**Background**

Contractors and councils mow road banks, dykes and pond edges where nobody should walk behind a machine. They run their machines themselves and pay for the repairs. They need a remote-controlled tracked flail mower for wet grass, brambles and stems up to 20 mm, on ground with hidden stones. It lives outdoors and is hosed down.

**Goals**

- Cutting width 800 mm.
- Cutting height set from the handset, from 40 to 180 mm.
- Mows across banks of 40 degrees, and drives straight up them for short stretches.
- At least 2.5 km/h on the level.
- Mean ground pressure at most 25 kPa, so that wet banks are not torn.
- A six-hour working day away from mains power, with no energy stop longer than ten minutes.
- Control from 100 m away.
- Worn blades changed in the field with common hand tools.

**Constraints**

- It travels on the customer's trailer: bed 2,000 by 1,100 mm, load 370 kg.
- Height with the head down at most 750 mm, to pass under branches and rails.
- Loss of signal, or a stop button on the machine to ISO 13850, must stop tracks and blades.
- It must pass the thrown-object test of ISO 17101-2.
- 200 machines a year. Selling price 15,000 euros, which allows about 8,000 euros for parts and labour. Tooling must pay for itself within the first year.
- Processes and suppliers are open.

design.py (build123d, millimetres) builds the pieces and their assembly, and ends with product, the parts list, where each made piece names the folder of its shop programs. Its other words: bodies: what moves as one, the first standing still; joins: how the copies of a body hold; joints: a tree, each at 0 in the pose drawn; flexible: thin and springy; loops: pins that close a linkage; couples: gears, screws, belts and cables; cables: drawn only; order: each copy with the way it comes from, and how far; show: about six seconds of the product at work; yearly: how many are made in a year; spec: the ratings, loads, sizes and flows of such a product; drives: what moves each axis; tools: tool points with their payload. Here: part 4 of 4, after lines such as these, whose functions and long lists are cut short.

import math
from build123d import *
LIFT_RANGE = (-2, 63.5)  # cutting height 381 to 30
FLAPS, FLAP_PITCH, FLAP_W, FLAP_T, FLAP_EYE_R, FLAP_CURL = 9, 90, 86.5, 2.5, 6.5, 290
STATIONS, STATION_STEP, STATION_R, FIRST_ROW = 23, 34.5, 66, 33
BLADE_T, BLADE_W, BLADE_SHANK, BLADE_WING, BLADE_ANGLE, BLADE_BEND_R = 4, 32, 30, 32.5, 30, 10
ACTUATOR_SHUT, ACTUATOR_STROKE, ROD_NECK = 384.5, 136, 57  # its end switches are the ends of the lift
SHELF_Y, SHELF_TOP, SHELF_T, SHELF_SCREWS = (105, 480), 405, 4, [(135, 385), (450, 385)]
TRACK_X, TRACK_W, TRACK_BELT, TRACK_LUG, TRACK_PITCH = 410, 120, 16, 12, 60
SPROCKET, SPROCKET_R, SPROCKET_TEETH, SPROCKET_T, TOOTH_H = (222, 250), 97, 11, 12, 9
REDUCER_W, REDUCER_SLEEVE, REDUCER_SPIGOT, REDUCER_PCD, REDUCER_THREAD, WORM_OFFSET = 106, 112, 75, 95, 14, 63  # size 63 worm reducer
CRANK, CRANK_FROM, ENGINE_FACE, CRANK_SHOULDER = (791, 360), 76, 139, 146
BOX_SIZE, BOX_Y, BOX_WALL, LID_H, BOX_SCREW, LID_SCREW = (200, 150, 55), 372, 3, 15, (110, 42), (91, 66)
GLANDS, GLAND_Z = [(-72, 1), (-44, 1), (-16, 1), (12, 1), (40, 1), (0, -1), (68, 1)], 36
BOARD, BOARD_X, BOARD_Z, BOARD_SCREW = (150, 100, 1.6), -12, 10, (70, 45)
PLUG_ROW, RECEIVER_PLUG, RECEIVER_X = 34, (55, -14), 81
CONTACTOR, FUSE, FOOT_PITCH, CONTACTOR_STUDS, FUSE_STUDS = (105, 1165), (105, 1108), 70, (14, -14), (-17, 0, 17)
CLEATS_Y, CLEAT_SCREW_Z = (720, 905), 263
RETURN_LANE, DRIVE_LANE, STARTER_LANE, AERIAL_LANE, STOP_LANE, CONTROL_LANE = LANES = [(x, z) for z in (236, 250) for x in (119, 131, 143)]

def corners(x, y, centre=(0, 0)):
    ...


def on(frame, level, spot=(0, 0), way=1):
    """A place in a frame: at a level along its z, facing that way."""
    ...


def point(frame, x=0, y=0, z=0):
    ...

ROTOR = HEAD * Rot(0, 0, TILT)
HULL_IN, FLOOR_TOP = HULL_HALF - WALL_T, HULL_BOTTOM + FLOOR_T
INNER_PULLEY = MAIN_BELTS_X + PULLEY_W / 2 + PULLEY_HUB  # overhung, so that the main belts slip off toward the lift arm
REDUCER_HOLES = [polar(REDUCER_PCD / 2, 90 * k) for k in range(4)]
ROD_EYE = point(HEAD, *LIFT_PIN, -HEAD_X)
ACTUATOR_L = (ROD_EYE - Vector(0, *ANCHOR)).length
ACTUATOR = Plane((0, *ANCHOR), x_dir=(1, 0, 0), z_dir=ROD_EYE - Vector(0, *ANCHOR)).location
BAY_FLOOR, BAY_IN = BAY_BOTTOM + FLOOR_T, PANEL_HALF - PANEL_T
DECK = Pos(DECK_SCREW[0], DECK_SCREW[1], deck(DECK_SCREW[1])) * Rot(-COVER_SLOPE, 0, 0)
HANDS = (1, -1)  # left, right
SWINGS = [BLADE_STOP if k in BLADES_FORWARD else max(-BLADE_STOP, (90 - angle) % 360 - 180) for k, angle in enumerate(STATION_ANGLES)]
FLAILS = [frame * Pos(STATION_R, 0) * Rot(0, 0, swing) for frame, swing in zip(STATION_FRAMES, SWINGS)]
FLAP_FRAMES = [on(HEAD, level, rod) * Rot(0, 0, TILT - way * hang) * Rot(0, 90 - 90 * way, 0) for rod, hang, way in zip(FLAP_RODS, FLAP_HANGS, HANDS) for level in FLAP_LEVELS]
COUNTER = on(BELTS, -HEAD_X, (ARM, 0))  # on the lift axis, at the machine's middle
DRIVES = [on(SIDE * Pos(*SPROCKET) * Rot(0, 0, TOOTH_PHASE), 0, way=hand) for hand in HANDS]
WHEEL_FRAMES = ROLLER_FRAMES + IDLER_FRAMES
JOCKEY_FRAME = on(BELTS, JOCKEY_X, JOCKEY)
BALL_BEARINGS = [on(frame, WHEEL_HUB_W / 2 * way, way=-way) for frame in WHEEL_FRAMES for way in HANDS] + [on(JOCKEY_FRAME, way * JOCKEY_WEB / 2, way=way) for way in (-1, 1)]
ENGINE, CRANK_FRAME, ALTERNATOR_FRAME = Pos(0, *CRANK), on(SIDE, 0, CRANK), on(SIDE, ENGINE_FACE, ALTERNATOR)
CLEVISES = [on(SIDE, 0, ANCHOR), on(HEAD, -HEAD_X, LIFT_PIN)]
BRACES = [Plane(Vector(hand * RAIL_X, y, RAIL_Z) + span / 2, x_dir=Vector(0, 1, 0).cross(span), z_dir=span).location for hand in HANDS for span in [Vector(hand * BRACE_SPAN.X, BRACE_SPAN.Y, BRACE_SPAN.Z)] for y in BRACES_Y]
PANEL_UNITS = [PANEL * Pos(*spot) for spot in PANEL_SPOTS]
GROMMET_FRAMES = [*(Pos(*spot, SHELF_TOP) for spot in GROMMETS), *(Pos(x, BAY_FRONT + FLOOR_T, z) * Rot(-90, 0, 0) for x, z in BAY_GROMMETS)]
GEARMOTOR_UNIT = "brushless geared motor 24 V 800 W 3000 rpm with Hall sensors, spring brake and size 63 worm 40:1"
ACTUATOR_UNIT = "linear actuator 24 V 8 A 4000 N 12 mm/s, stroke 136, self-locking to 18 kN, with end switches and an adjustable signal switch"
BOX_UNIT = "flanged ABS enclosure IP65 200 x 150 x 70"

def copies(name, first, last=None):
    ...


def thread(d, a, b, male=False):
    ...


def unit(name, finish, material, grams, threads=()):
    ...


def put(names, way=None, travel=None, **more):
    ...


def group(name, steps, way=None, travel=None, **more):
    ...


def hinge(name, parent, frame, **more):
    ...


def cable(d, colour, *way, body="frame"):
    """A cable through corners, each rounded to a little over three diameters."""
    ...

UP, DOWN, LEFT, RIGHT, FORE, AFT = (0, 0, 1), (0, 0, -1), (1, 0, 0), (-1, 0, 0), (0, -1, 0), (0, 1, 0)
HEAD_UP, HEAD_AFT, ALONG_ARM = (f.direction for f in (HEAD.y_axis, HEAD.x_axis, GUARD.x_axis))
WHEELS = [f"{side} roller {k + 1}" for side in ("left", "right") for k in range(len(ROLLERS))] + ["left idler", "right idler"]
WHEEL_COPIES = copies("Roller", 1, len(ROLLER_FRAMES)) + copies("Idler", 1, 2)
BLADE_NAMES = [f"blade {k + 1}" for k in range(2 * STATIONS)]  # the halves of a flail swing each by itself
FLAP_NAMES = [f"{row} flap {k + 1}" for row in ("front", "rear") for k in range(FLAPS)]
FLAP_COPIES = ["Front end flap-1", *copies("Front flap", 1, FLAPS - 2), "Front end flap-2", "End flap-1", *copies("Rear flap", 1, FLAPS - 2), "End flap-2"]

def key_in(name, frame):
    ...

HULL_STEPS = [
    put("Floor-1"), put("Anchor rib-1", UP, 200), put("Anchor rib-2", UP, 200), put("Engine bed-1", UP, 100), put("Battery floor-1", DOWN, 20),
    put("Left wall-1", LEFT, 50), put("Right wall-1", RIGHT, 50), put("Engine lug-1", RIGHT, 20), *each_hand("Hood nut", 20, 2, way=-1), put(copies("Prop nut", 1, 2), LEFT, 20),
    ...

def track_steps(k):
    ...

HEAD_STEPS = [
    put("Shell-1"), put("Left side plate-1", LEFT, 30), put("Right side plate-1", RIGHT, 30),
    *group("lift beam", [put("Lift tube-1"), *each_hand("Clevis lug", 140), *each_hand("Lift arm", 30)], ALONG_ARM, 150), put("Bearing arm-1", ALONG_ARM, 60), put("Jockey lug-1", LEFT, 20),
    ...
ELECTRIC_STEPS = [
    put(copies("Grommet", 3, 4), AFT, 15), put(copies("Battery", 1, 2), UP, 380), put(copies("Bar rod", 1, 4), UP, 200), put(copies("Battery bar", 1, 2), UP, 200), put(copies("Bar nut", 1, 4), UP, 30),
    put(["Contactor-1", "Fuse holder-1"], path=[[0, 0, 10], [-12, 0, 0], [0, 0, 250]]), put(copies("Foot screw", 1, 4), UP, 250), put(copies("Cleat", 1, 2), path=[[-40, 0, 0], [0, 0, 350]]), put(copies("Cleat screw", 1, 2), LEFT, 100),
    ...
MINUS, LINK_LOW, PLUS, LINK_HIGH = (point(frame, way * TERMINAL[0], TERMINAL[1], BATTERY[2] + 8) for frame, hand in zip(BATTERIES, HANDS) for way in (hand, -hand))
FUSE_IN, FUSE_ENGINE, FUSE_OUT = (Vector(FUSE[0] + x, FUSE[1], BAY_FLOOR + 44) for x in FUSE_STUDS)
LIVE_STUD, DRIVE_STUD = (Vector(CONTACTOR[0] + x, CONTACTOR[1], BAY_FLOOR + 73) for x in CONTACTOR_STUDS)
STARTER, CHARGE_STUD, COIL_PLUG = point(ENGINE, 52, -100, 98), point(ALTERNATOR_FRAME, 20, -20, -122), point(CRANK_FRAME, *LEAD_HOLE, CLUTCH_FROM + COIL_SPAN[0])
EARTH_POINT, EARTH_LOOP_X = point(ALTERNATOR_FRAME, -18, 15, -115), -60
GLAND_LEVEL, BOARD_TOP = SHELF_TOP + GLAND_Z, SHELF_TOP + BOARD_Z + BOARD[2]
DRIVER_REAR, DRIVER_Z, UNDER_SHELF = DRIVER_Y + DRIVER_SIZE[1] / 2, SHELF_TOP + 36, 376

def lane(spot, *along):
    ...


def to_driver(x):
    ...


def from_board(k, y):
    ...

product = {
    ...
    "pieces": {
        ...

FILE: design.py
        "Gearmotor": unit(GEARMOTOR_UNIT, "#4c5a6b paint", "aluminium", 11300, (thread(8, (*spot, way * REDUCER_W / 2), (*spot, way * (REDUCER_W / 2 - REDUCER_THREAD))) for spot in REDUCER_HOLES for way in HANDS)),
        "Gearmotor output": unit(GEARMOTOR_UNIT, "steel", "steel", 660),
        "Actuator": unit(ACTUATOR_UNIT, "aluminium", "aluminium", 3200),
        "Actuator rod": unit(ACTUATOR_UNIT, "stainless steel", "stainless steel", 700),
        "Track": unit("rubber track 120 x 60 x 34 with steel cords and links", "black rubber", "rubber", 7500),
        "Battery": unit("sealed lead-acid battery 12 V 20 Ah", "black plastic", "ABS", 5900),
        "Contactor": unit("contactor 24 V 200 A with suppressed coil", "black plastic", "PA6-GF30", 450),
        "Fuse holder": unit("fuse holder with main fuses of 125 A and 150 A, ways of 15 A, 10 A and 10 A and a negative bus", "black plastic", "PA6-GF30", 150),
        "Stop button": unit("latching emergency stop button 22 mm 24 V 10 A, normally closed", "red plastic", "PC", 50, [thread(22, 0, -16, True)]),
        "Isolator": unit("battery isolator switch 24 V 200 A", "red plastic", "PA6-GF30", 130, [thread(22, 0, -16, True)]),
        "Charge socket": unit("charging socket 24 V 10 A with cap", "black plastic", "PA6", 35, [thread(22, 0, -16, True)]),
        "Aerial": unit("puck antenna 2.4 GHz for a 22 mm hole", "black plastic", "ABS", 40, [thread(22, 0, -16, True)]),
        "Panel nut": unit("ring nut M22 x 1.5", "black plastic", "PA6", 4, [thread(22, 0, 7)]),
        "Grommet": unit("open grommet for a 60 mm hole", "black rubber", "rubber", 7),
        "Lead grommet": unit("open grommet for a 14 mm hole", "black rubber", "rubber", 2),
        "Cleat": unit("six-way cable cleat with an M5 insert", "black plastic", "PA6", 28, [thread(5, (HULL_IN, 0, CLEAT_SCREW_Z), (HULL_IN - 14, 0, CLEAT_SCREW_Z))]),
        "Tube plug": unit("rubber plug for tube 32 x 2", "black rubber", "rubber", 8),
        "Motor driver": unit("two-channel brushless motor driver 24 V 2 x 100 A peak, with brake outputs", "aluminium", "aluminium", 1500),
        "Receiver": unit("radio receiver 2.4 GHz 5 V with failsafe", "black plastic", "ABS", 18),
        "Tilt sensor": unit("potted tilt sensor module 5 V", "black plastic", "ABS", 5),
        "Control box": unit(BOX_UNIT, "light grey plastic", "ABS", 255, [
            *(thread(4, (*spot, BOX_SIZE[2]), (*spot, BOX_SIZE[2] - 14)) for spot in corners(*LID_SCREW)),
            *(thread(3, (*spot, BOARD_Z), (*spot, BOX_WALL)) for spot in corners(*BOARD_SCREW, (BOARD_X, 0))),
            *(thread(16, (x, way * BOX_SIZE[1] / 2, GLAND_Z), (x, way * (BOX_SIZE[1] / 2 - BOX_WALL), GLAND_Z)) for x, way in GLANDS)]),
        "Box lid": unit("lid of the " + BOX_UNIT, "light grey plastic", "ABS", 125),
    },

    "bodies": {
        "frame": ["Floor-1"],
        "head": [
            "Shell-1", "Left side plate-1", "Right side plate-1", *copies("Lift arm", 1, 2), "Bearing arm-1", "Lift tube-1", *copies("Clevis lug", 1, 2), "Pivot pin-1", "Pivot flag-1", "Flag bolt-1",
            *copies("Skid web", 1, 2), *copies("Skid runner", 1, 2), *copies("Skid bolt", 1, 4), *copies("Skid nut", 1, 4), *copies("Flap rod", 1, 2), *copies("Flap washer", 1, 2 * FLAPS - 2), *copies("Rod cap", 1, 2), *copies("Cap screw", 1, 2), *copies("Rod screw", 1, 2),
            *copies("Flange bearing", 1, 4), *copies("Bearing bolt", 1, 16), *copies("Bearing nut", 1, 16),
            "Jockey stud-1", *copies("Jockey bolt", 1, 2), "Jockey lug-1", "Jockey screw-1", *copies("Jockey washer", 1, 2), *copies("Inner ring", 17, 18), "Roller spacer-13", "Rotor belt-1",
            "Guard rim-1", "Guard face-1", *copies("Guard tab", 1, 4), "Shaft cover-1", *copies("Cover tab", 1, 2), *copies("Guard screw", 1, 6), "Clevis pin-2", "Pin clip-2"],
        "rotor": ["Rotor tube-1", "Drive stub-1", "Idle stub-1", *copies("Balance weight", 1, 2), *copies("Lug", 1, 2 * STATIONS), *(name for part in ("bush", "bolt", "nut") for name in copies(f"Blade {part}", 1, STATIONS)), *copies("Bearing insert", 1, 2), *copies("Set screw", 1, 4), "Ribbed pulley-1", "Key-1", "End washer-1", "End bolt-1"],
        "countershaft": ["Countershaft-1", *copies("Bearing insert", 3, 4), *copies("Set screw", 5, 8), "Ribbed pulley-2", "Pulley-1", "Pulley spacer-1", *copies("Key", 2, 3), "End washer-2", "End bolt-2", "End washer-5", "End bolt-5"],
        "jockey": ["Jockey roller-1", *copies("Outer ring", 17, 18)],
        "crankshaft": ["Crankshaft-1", "Crank key-1", "Charge pulley-1", "Clutch pulley-1", "Crank bolt-1"],
        "alternator": ["Alternator pulley-1"],
        "actuator": ["Actuator-1"],
        "stroke": ["Actuator rod-1"],
        **{f"{side} sprocket": [f"Sprocket-{n}", f"Sprocket hub-{n}", f"Drive shaft-{n}", f"Gearmotor output-{n}", f"Bearing insert-{4 + n}", *copies("Set screw", 7 + 2 * n, 8 + 2 * n), *copies("Key", 2 + 2 * n, 3 + 2 * n), *copies("Sprocket bolt", 4 * n - 3, 4 * n), f"End washer-{2 + n}", f"End bolt-{2 + n}"] for n, side in ((1, "left"), (2, "right"))},
        **{name: [WHEEL_COPIES[k], f"Wheel hub-{k + 1}", f"Wheel clip-{k + 1}", *copies("Outer ring", 2 * k + 1, 2 * k + 2)] for k, name in enumerate(WHEELS)},
        **{name: [f"Blade-{k + 1}"] for k, name in enumerate(BLADE_NAMES)},
        **{name: [copy] for name, copy in zip(FLAP_NAMES, FLAP_COPIES)},
    },
    "joins": [
        # MIG fillet welds throughout; the thin covers are stitched and dressed
        *([a, b, "weld"] for a, others in {
            "Floor-1": ["Left wall-1", "Right wall-1", "Engine bed-1", "Nose-1", "Cross tube-1", *copies("Anchor rib", 1, 2), *copies("Nose gusset", 1, 2)],
            "Engine bed-1": copies("Anchor rib", 1, 2), "Shelf-1": copies("Shelf nut", 1, 4),
            "Left wall-1": ["Engine bed-1", "Bay floor-1", *copies("Cross tube", 1, 2), "Left gusset-1", "Engine lug-1", "Belt tray-1", "Deck tab-1", "Nose gusset-1", *copies("Hood nut", 1, 2)],
            "Right wall-1": ["Engine bed-1", "Bay floor-1", *copies("Cross tube", 1, 2), "Right gusset-1", "Nose gusset-2", *copies("Hood nut", 3, 4), *copies("Prop nut", 1, 2)],
            "Battery floor-1": ["Left wall-1", "Right wall-1", "Engine bed-1", "Battery stop-1", *copies("Floor nut", 1, 2)],
            "Bay floor-1": ["Rear panel-1", *copies("Battery stop", 2, 3), *copies("Floor nut", 3, 4)],
            "Rear panel-1": copies("Post nut", 1, 4) + copies("Cover tab", 3, 4), "Alternator bracket-1": ["Torque pin-1", "Draw nut-1"],
            "Cross tube-1": [*copies("Bearing plate", 1, 2), *copies("Inner beam", 1, 2)],
            "Cross tube-2": ["Left gusset-1", "Right gusset-1", *copies("Inner beam", 1, 2)],
            "Inner beam-1": ["Tension block-1"], "Inner beam-2": ["Tension block-2"], "Belt tray-1": copies("Tray tab", 1, 2), "Nose-1": ["Pivot tube-1", *copies("Nose gusset", 1, 2), *copies("Nose nut", 1, 2)],
            "Shell-1": ["Left side plate-1", "Right side plate-1", *copies("Lift arm", 1, 2), "Bearing arm-1"],
            "Lift tube-1": [*copies("Lift arm", 1, 2), *copies("Clevis lug", 1, 2)],
            "Left side plate-1": ["Jockey lug-1"], "Pivot pin-1": ["Pivot flag-1"], "Skid web-1": ["Skid runner-1"], "Skid web-2": ["Skid runner-2"],
            "Rotor tube-1": ["Drive stub-1", "Idle stub-1", *copies("Lug", 1, 2 * STATIONS)], "Drive stub-1": ["Balance weight-1"], "Idle stub-1": ["Balance weight-2"],
            "Guard rim-1": ["Guard face-1", *copies("Guard tab", 1, 4)], "Shaft cover-1": copies("Cover tab", 1, 2),
            "Hood front-1": ["Hood rear-1", *copies("Hood sill", 1, 2)], "Cover rim-1": ["Cover cheek-1", "Cover filler-1", *copies("Cover tab", 5, 7)],
            "Cage rail-1": ["Left loop-1", "Right loop-1", *copies("Brace", 1, 4), "Cage foot-1", *copies("Post sleeve", 1, 4)], "Left loop-1": copies("Brace", 1, 2), "Right loop-1": copies("Brace", 3, 4),
        }.items() for b in others),
        *([name, "Pivot tube-1", "press"] for name in copies("Pivot bush", 1, 2)),
        *([f"Outer ring-{k + 1}", (copies("Wheel hub", 1, len(WHEELS)) + ["Jockey roller-1"])[k // 2], "press"] for k in range(len(BALL_BEARINGS))),
        *([name, f"Wheel hub-{k + 1}", "press"] for k, name in enumerate(WHEEL_COPIES)),
        *([f"Wheel clip-{k + 1}", f"Wheel hub-{k + 1}", "snap"] for k in range(len(WHEELS))),
        *([name, "Cage rail-1", "press"] for name in copies("Tube plug", 1, 2)),
        *([f"Grommet-{k + 1}", ("Shelf-1", "Bay floor-1")[k // 2], "snap"] for k in range(len(GROMMET_FRAMES))),
        ["Lead grommet-1", "Alternator bracket-1", "snap"],
        ["Receiver-1", "Control box-1", "glue"],  # adhesive foam tape
        ["Tilt sensor-1", "Control board-1", "glue"],  # and soldered
    ],
    "joints": [
        {**hinge("lift", "frame", COUNTER, range=list(LIFT_RANGE)), "moves": "head"},
        hinge("actuator", "frame", CLEVISES[0], range=[-0.4, 2.9]),
        {"name": "stroke", "type": "slide", "on": "actuator", "moves": "stroke", "at": list(ROD_EYE), "axis": list(ACTUATOR.z_axis.direction), "range": [ACTUATOR_SHUT - ACTUATOR_L, ACTUATOR_SHUT + ACTUATOR_STROKE - ACTUATOR_L]},
        hinge("crankshaft", "frame", on(CRANK_FRAME, CRANK_FROM)),
        hinge("alternator", "frame", ALTERNATOR_FRAME),
        hinge("countershaft", "head", on(COUNTER, INNER_PULLEY)),
        hinge("rotor", "head", ROTOR),
        hinge("jockey", "head", JOCKEY_FRAME),
        *(hinge(f"{side} sprocket", "frame", on(frame, TRACK_X)) for side, frame in zip(("left", "right"), DRIVES)),
        *(hinge(name, "frame", frame) for name, frame in zip(WHEELS, WHEEL_FRAMES)),
        *(hinge(name, "rotor", on(FLAILS[k // 2], HANDS[k % 2] * BLADE_T / 2), slack=True) for k, name in enumerate(BLADE_NAMES)),
        *(hinge(name, "head", frame, slack=True) for name, frame in zip(FLAP_NAMES, FLAP_FRAMES)),
    ],
    "loops": [{"between": ["stroke", "head"], "at": list(ROD_EYE), "axis": [1, 0, 0]}],
    "couples": [
        {"follows": "countershaft", "drive": "crankshaft", "between": ["Pulley-1", "Clutch pulley-1"], "belt": "Main belt-1"},
        {"follows": "rotor", "drive": "countershaft", "between": copies("Ribbed pulley", 1, 2), "belt": "Rotor belt-1"},
        {"follows": "jockey", "drive": "countershaft", "between": ["Jockey roller-1", "Ribbed pulley-2"], "belt": "Rotor belt-1", "crossed": True},
        {"follows": "alternator", "drive": "crankshaft", "between": ["Alternator pulley-1", "Charge pulley-1"], "belt": "Charge belt-1"},
        *({"follows": name, "drive": f"{side} sprocket", "between": [copy, f"Sprocket-{n}"], "belt": f"Track-{n}"} for n, side in ((1, "left"), (2, "right")) for name, copy in zip(WHEELS, WHEEL_COPIES) if name.startswith(side)),
    ],
    "drives": [
        # 800 W at 3000 rpm through 40:1 at 75 %, and the driver's 100 A at the peak; 15 hp at 3600 rpm
        # The actuator drives the stroke, and its spindle holds it; it is rated at the lift, as 4000 N on its shortest lever of 102
        *({"joint": f"{side} sprocket", "by": [f"Gearmotor-{n}", f"Gearmotor output-{n}"], "rated": 76, "peak": 190, "speed": 450, "brake": True} for n, side in ((1, "left"), (2, "right"))),
        {"joint": "lift", "by": ["Actuator-1", "Actuator rod-1"], "rated": 400, "peak": 400, "speed": 6, "brake": True},
        {"joint": "crankshaft", "by": ["Engine-1", "Crankshaft-1"], "rated": 29, "peak": 30, "speed": 21600},
    ],
    "tools": [{"on": "Rotor tube-1", "at": list(ROTOR.position), "payload_kg": 0}],
    # Supply and signals
    #   24 V battery, two in series, to the fuse holder. Ahead of the isolator: alternator (28 V, 80 A) and starter on a 150 A fuse, so the alternator never loses its battery, and the charge socket on a 10 A way.
    #   24 V main rail, 125 A on 16 mm2: fuse, isolator. Opening it makes contactor and board dead, which stops the engine.
    #   24 V drive rail, 2 x 40 A (100 A peak): contactor, motor driver. Each gearmotor has a phase cable (3 x 6 mm2) and a cable for Hall sensors and brake, both from the driver.
    #   24 V lift rail, 9 A: contactor, 15 A way, two 30 A reversing relays on the board, actuator. The actuator's signal switch lies in the coil of the clutch relay, and opens above a cut of 200.
    #   24 V control rail, 5 A: isolator, 10 A way, control board. Its relays feed the clutch (2.5 A), starter solenoid and contactor coil, and ground the ignition at rest.
    #   Returns: driver, engine and the fuse holder's bus each have a lead to the battery; the alternator has one to the engine. The thinner cables carry their own return.
    #   5 V, 0.1 A: converter on the board, for its processor, the tilt sensor and the receiver. The processor reads receiver, tilt sensor, the actuator's signal switch, oil switch and battery voltage, and sends two servo pulses to the driver. Tilted too far with the head up, it stops the tracks and lets the lift only lower.
    #   The stop button opens the feed of every relay coil and of the contactor: drives and lift off, brakes on, clutch out, ignition grounded.
    "cables": [
        cable(9, "red", LINK_LOW + (0, 0, 6), (-128, 1040, LINK_HIGH.Z), LINK_HIGH + (0, -7, 0)),  # battery link
        cable(9, "red", PLUS + (7, 0, 0), (FUSE_IN.X, FUSE_IN.Y, PLUS.Z), FUSE_IN),  # to the fuses
        cable(9, "red", FUSE_OUT, (FUSE_OUT.X, FUSE_OUT.Y, PANEL_UNITS[1].position.Z), point(PANEL_UNITS[1], z=-36)),  # to the isolator
        cable(9, "red", point(PANEL_UNITS[1], 0, -10.5, -30), LIVE_STUD + (0, 0, 6)),  # to the contactor
        cable(9, "red", DRIVE_STUD + (-3, -5, 0), (75, 1135, 369), (75, 1045, 369), (85, 1045, 236), *lane(DRIVE_LANE, 985, 632), (43, 535, 236), (43, 488, 236), (43, 488, UNDER_SHELF), (69, 420, UNDER_SHELF), *to_driver(69)),  # drive rail
        cable(9, "black", MINUS + (7, 0, 0), (66, MINUS.Y, MINUS.Z), (70, MINUS.Y, 236), *lane(RETURN_LANE, 972, 640), (30, 543, 236), (30, 488, 236), (30, 488, UNDER_SHELF), (58, 415, UNDER_SHELF), *to_driver(58)),  # return
        *(cable(d, "black", (hand * x, SPROCKET[0] + 205, UNDER_SHELF), *to_driver(hand * x)) for hand in HANDS for d, x in ((10, 85), (6, 97))),  # phases; Hall sensors and brake
        cable(9, "black", MINUS + (0, -7, 0), (40, 985, MINUS.Z), (54, 985, 244), (54, CRANK[0] + 115, 244)),  # engine earth
        cable(9, "red", FUSE_ENGINE, FUSE_ENGINE + (0, 0, 34), (FUSE_ENGINE.X, 1048, 372), *lane(STARTER_LANE, 1045, 575), (110, 548, 300), (-28, 590, 300), (-28, CHARGE_STUD.Y, CHARGE_STUD.Z), CHARGE_STUD + (-5, 0, 0)),  # alternator, with slack for the engine's slide
        cable(9, "red", CHARGE_STUD + (1, 3, 6), (15, 630, 512), STARTER + (0, 0, 54), STARTER + (0, 0, 6)),  # on to the starter
        cable(7, "black", *from_board(1, 512), (-44, 512, 264), (143, 625, 262), *lane(CONTROL_LANE, 680, 1010), (106, 1030, 389), (106, 1120, 389), (106, 1120, BAY_FLOOR + 30)),  # control and lift rails, and their return
        cable(6, "black", *from_board(0, 545), (-72, 545, 276), (131, 634, 274), *lane(STOP_LANE, 690, 990), (96.5, 1040, 300), (96.5, 1058, 352), (96.5, CONTACTOR[1] - 26, 352)),  # stop loop and contactor coil
        cable(6, "black", (CONTACTOR[0] - 26, 1150, 330), (52, 1146, 330), (52, 1138, PANEL_UNITS[0].position.Z), point(PANEL_UNITS[0], z=-36)),  # stop button
        cable(6, "black", point(PANEL_UNITS[2], z=-36), point(PANEL_UNITS[2], 2, 0, -70), (56, 1116, 312), (FUSE[0] - 26, 1112, 312)),  # charge socket
        cable(4, "red", LIVE_STUD + (6, 0, 0), (146, LIVE_STUD.Y, LIVE_STUD.Z), (146, FUSE[1], LIVE_STUD.Z), (146, FUSE[1], 312), (FUSE[0] + 26, FUSE[1], 312)),  # to the control rail's way
        cable(4, "red", DRIVE_STUD + (4, -4.5, -3), (90, 1130, 364), (88, 1121, BAY_FLOOR + 30)),  # to the lift rail's way
        cable(4, "black", MINUS + (0, 0, 6), MINUS + (0, 0, 22), (60, 1058, 356), (84, 1066, 355), (84, 1097, 355), (84, 1097, BAY_FLOOR + 30)),  # negative bus
        cable(8, "black", EARTH_POINT, (EARTH_LOOP_X, EARTH_POINT.Y, EARTH_POINT.Z), (EARTH_LOOP_X, CRANK[0] - 115, 400)),  # alternator earth, with slack for its swing
        cable(5, "black", *((x, BOX_Y + y, z) for x, y, z in [(76, RECEIVER_PLUG[1] + 23, 416), (76, 25, 416), (GLANDS[6][0], 50, GLAND_LEVEL), (GLANDS[6][0], 118, GLAND_LEVEL)]), (151, 491, 415), (151, 500, 248), (105, 560, 248), *lane(AERIAL_LANE, 625, 965),
              (84, 1005, 270), (85, 1030, 392), (80, 1110, 392), point(PANEL_UNITS[3], z=-58), point(PANEL_UNITS[3], z=-36)),  # coaxial, to the aerial
        cable(7, "black", *from_board(2, 505), (-16, 505, 335), (-16, 455, 330), point(ACTUATOR, -8, 55, 22)),  # actuator and its signal switch, with a loop
        cable(7, "black", *from_board(3, 505), (12, 505, 320), (42, 600, 312), (42, CRANK[0] - 125, 312)),  # starter solenoid, ignition and oil switch
        cable(6, "black", *from_board(4, 492), (-2, 492, 395), (-2, 495, 286), (118, COIL_PLUG.Y - 12, 286), (118, COIL_PLUG.Y, COIL_PLUG.Z), COIL_PLUG),  # clutch, beside the torque pin
        cable(5, "grey", (0, BOX_Y - PLUG_ROW, BOARD_TOP), (0, BOX_Y - PLUG_ROW, GLAND_LEVEL), (0, DRIVER_REAR, GLAND_LEVEL)),  # servo pulses
        cable(3, "grey", *((x, BOX_Y + RECEIVER_PLUG[1], z) for x, z in [(RECEIVER_X, SHELF_TOP + 18), (RECEIVER_X, SHELF_TOP + 42), (RECEIVER_PLUG[0], SHELF_TOP + 42), (RECEIVER_PLUG[0], BOARD_TOP)])),  # three cores to the receiver: 5 V, ground and signal
    ],
    "order": [
        *HULL_STEPS,
        *track_steps(0), *track_steps(1),
        put(["Actuator-1", "Actuator rod-1"], path=[[0, 0, 52], [0, 215, 0], [0, 0, 300]]), put("Clevis pin-1", path=[[43, 0, 0], [0, 0, -45], [20, 0, 0], [0, 0, -90]]), put("Pin clip-1", AFT, 20),
        *ELECTRIC_STEPS,
        put("Prop-1", path=[[-60, 0, 0], [0, 0, 400]]), put(copies("Prop bolt", 1, 2), RIGHT, 50),
        *group("engine", [
            put(["Engine-1", "Fuel tank-1", "Air cleaner-1", "Silencer-1", "Crankshaft-1"]),
            *group("bracket", [put("Alternator bracket-1"), put("Torque pin-1", LEFT, 20), put("Draw nut-1", FORE, 20), put("Lead grommet-1", LEFT, 15)], LEFT, 140), put(copies("Bracket bolt", 1, 4), LEFT, 25), key_in("Crank key-1", CRANK_FRAME),
            put(["Alternator-1", "Alternator pulley-1"], FORE, 110), put(copies("Alternator washer", 1, 2), LEFT, 10), put(copies("Alternator bolt", 1, 2), LEFT, 25),
        ], path=[[-90, 0, 2], [0, 0, 450]]), put(copies("Engine washer", 1, 4), DOWN, 10), put(copies("Engine bolt", 1, 4), DOWN, 30), put("Draw screw-1", path=[[0, 95, 0], [0, 0, 110], [200, 0, 0]]),
        put("Charge pulley-1", LEFT, 100), put("Charge belt-1", in_place="wound"), put(["Clutch field-1", "Clutch pulley-1"], LEFT, 80), put("Crank bolt-1", LEFT, 30),
        *group("head unit", HEAD_STEPS, FORE, 300),
        *group("pivot pin", [put("Pivot pin-1"), put("Pivot flag-1", RIGHT, 20)], RIGHT, 310), put("Flag bolt-1", RIGHT, 20), put("Clevis pin-2", LEFT, 50), put("Pin clip-2", -HEAD_AFT, 20),
        put(copies("Main belt", 1, 2), in_place="wound"),
        *group("hood", [put("Hood rear-1"), put("Hood front-1", FORE, 30), put(copies("Hood sill", 1, 2), DOWN, 20)], UP, 220), put("Hood screw-2", LEFT, 20), put(copies("Hood screw", 3, 4), RIGHT, 20),
        *group("belt cover", [put("Cover rim-1"), put("Cover cheek-1", RIGHT, 20), put(copies("Cover tab", 5, 7), LEFT, 20), put("Cover filler-1", LEFT, 20)], UP, 320), put(copies("Cheek screw", 1, 2) + ["Hood screw-1"], LEFT, 20), put("Cover screw-3", DECK.z_axis.direction, 15),
        *group("cage", [put("Cage rail-1"), *(put(f"Brace-{k + 1}", frame.z_axis.direction, 30) for k, frame in enumerate(BRACES)), put("Left loop-1", path=[[60, 0, -12]]), put("Right loop-1", path=[[-60, 0, -12]]), put("Cage foot-1", DOWN, 30), put(copies("Post sleeve", 1, 4), AFT, 40), put(copies("Tube plug", 1, 2), DOWN, 20)], path=[[0, 3, 3], [0, 0, 420]]),
        put(copies("Cage bolt", 1, 2), UP, 30), put(copies("Post bolt", 1, 4), AFT, 55),
        put("Cover face-1", path=[[0, 750, 0], [0, 0, -30], [0, 620, 0]]), put(copies("Cover screw", 1, 2) + copies("Face screw", 1, 3), LEFT, 12),
        put("Bay cover-1", RIGHT, 360), put(copies("Bay screw", 1, 2), UP, 15),
    ],
    "show": [
        {"move": {"lift": 60, **{name: -60 for name in FLAP_NAMES}}, "seconds": 1.8},
        {"move": {"crankshaft": 540, **{name: -SWINGS[k // 2] for k, name in enumerate(BLADE_NAMES)}}, "seconds": 1},
        {"move": {"crankshaft": 1620, "left sprocket": 360, "right sprocket": 360}, "seconds": 2, "steady": True},
        {"move": {"crankshaft": 2340, "left sprocket": 540, "right sprocket": 180, "lift": 45, **{name: -45 for name in FLAP_NAMES}}, "seconds": 1.4, "steady": True},
    ],
    "spec": {"size": [1750, 986, None], "grams": 330000, "volts": 24, "loads": [{"joint": "left sprocket", "newton_metres": 115}, {"joint": "right sprocket", "newton_metres": 115}, {"joint": "rotor", "newton_metres": 30}]},  # a short climb of 40 degrees, on overload; full engine torque
}
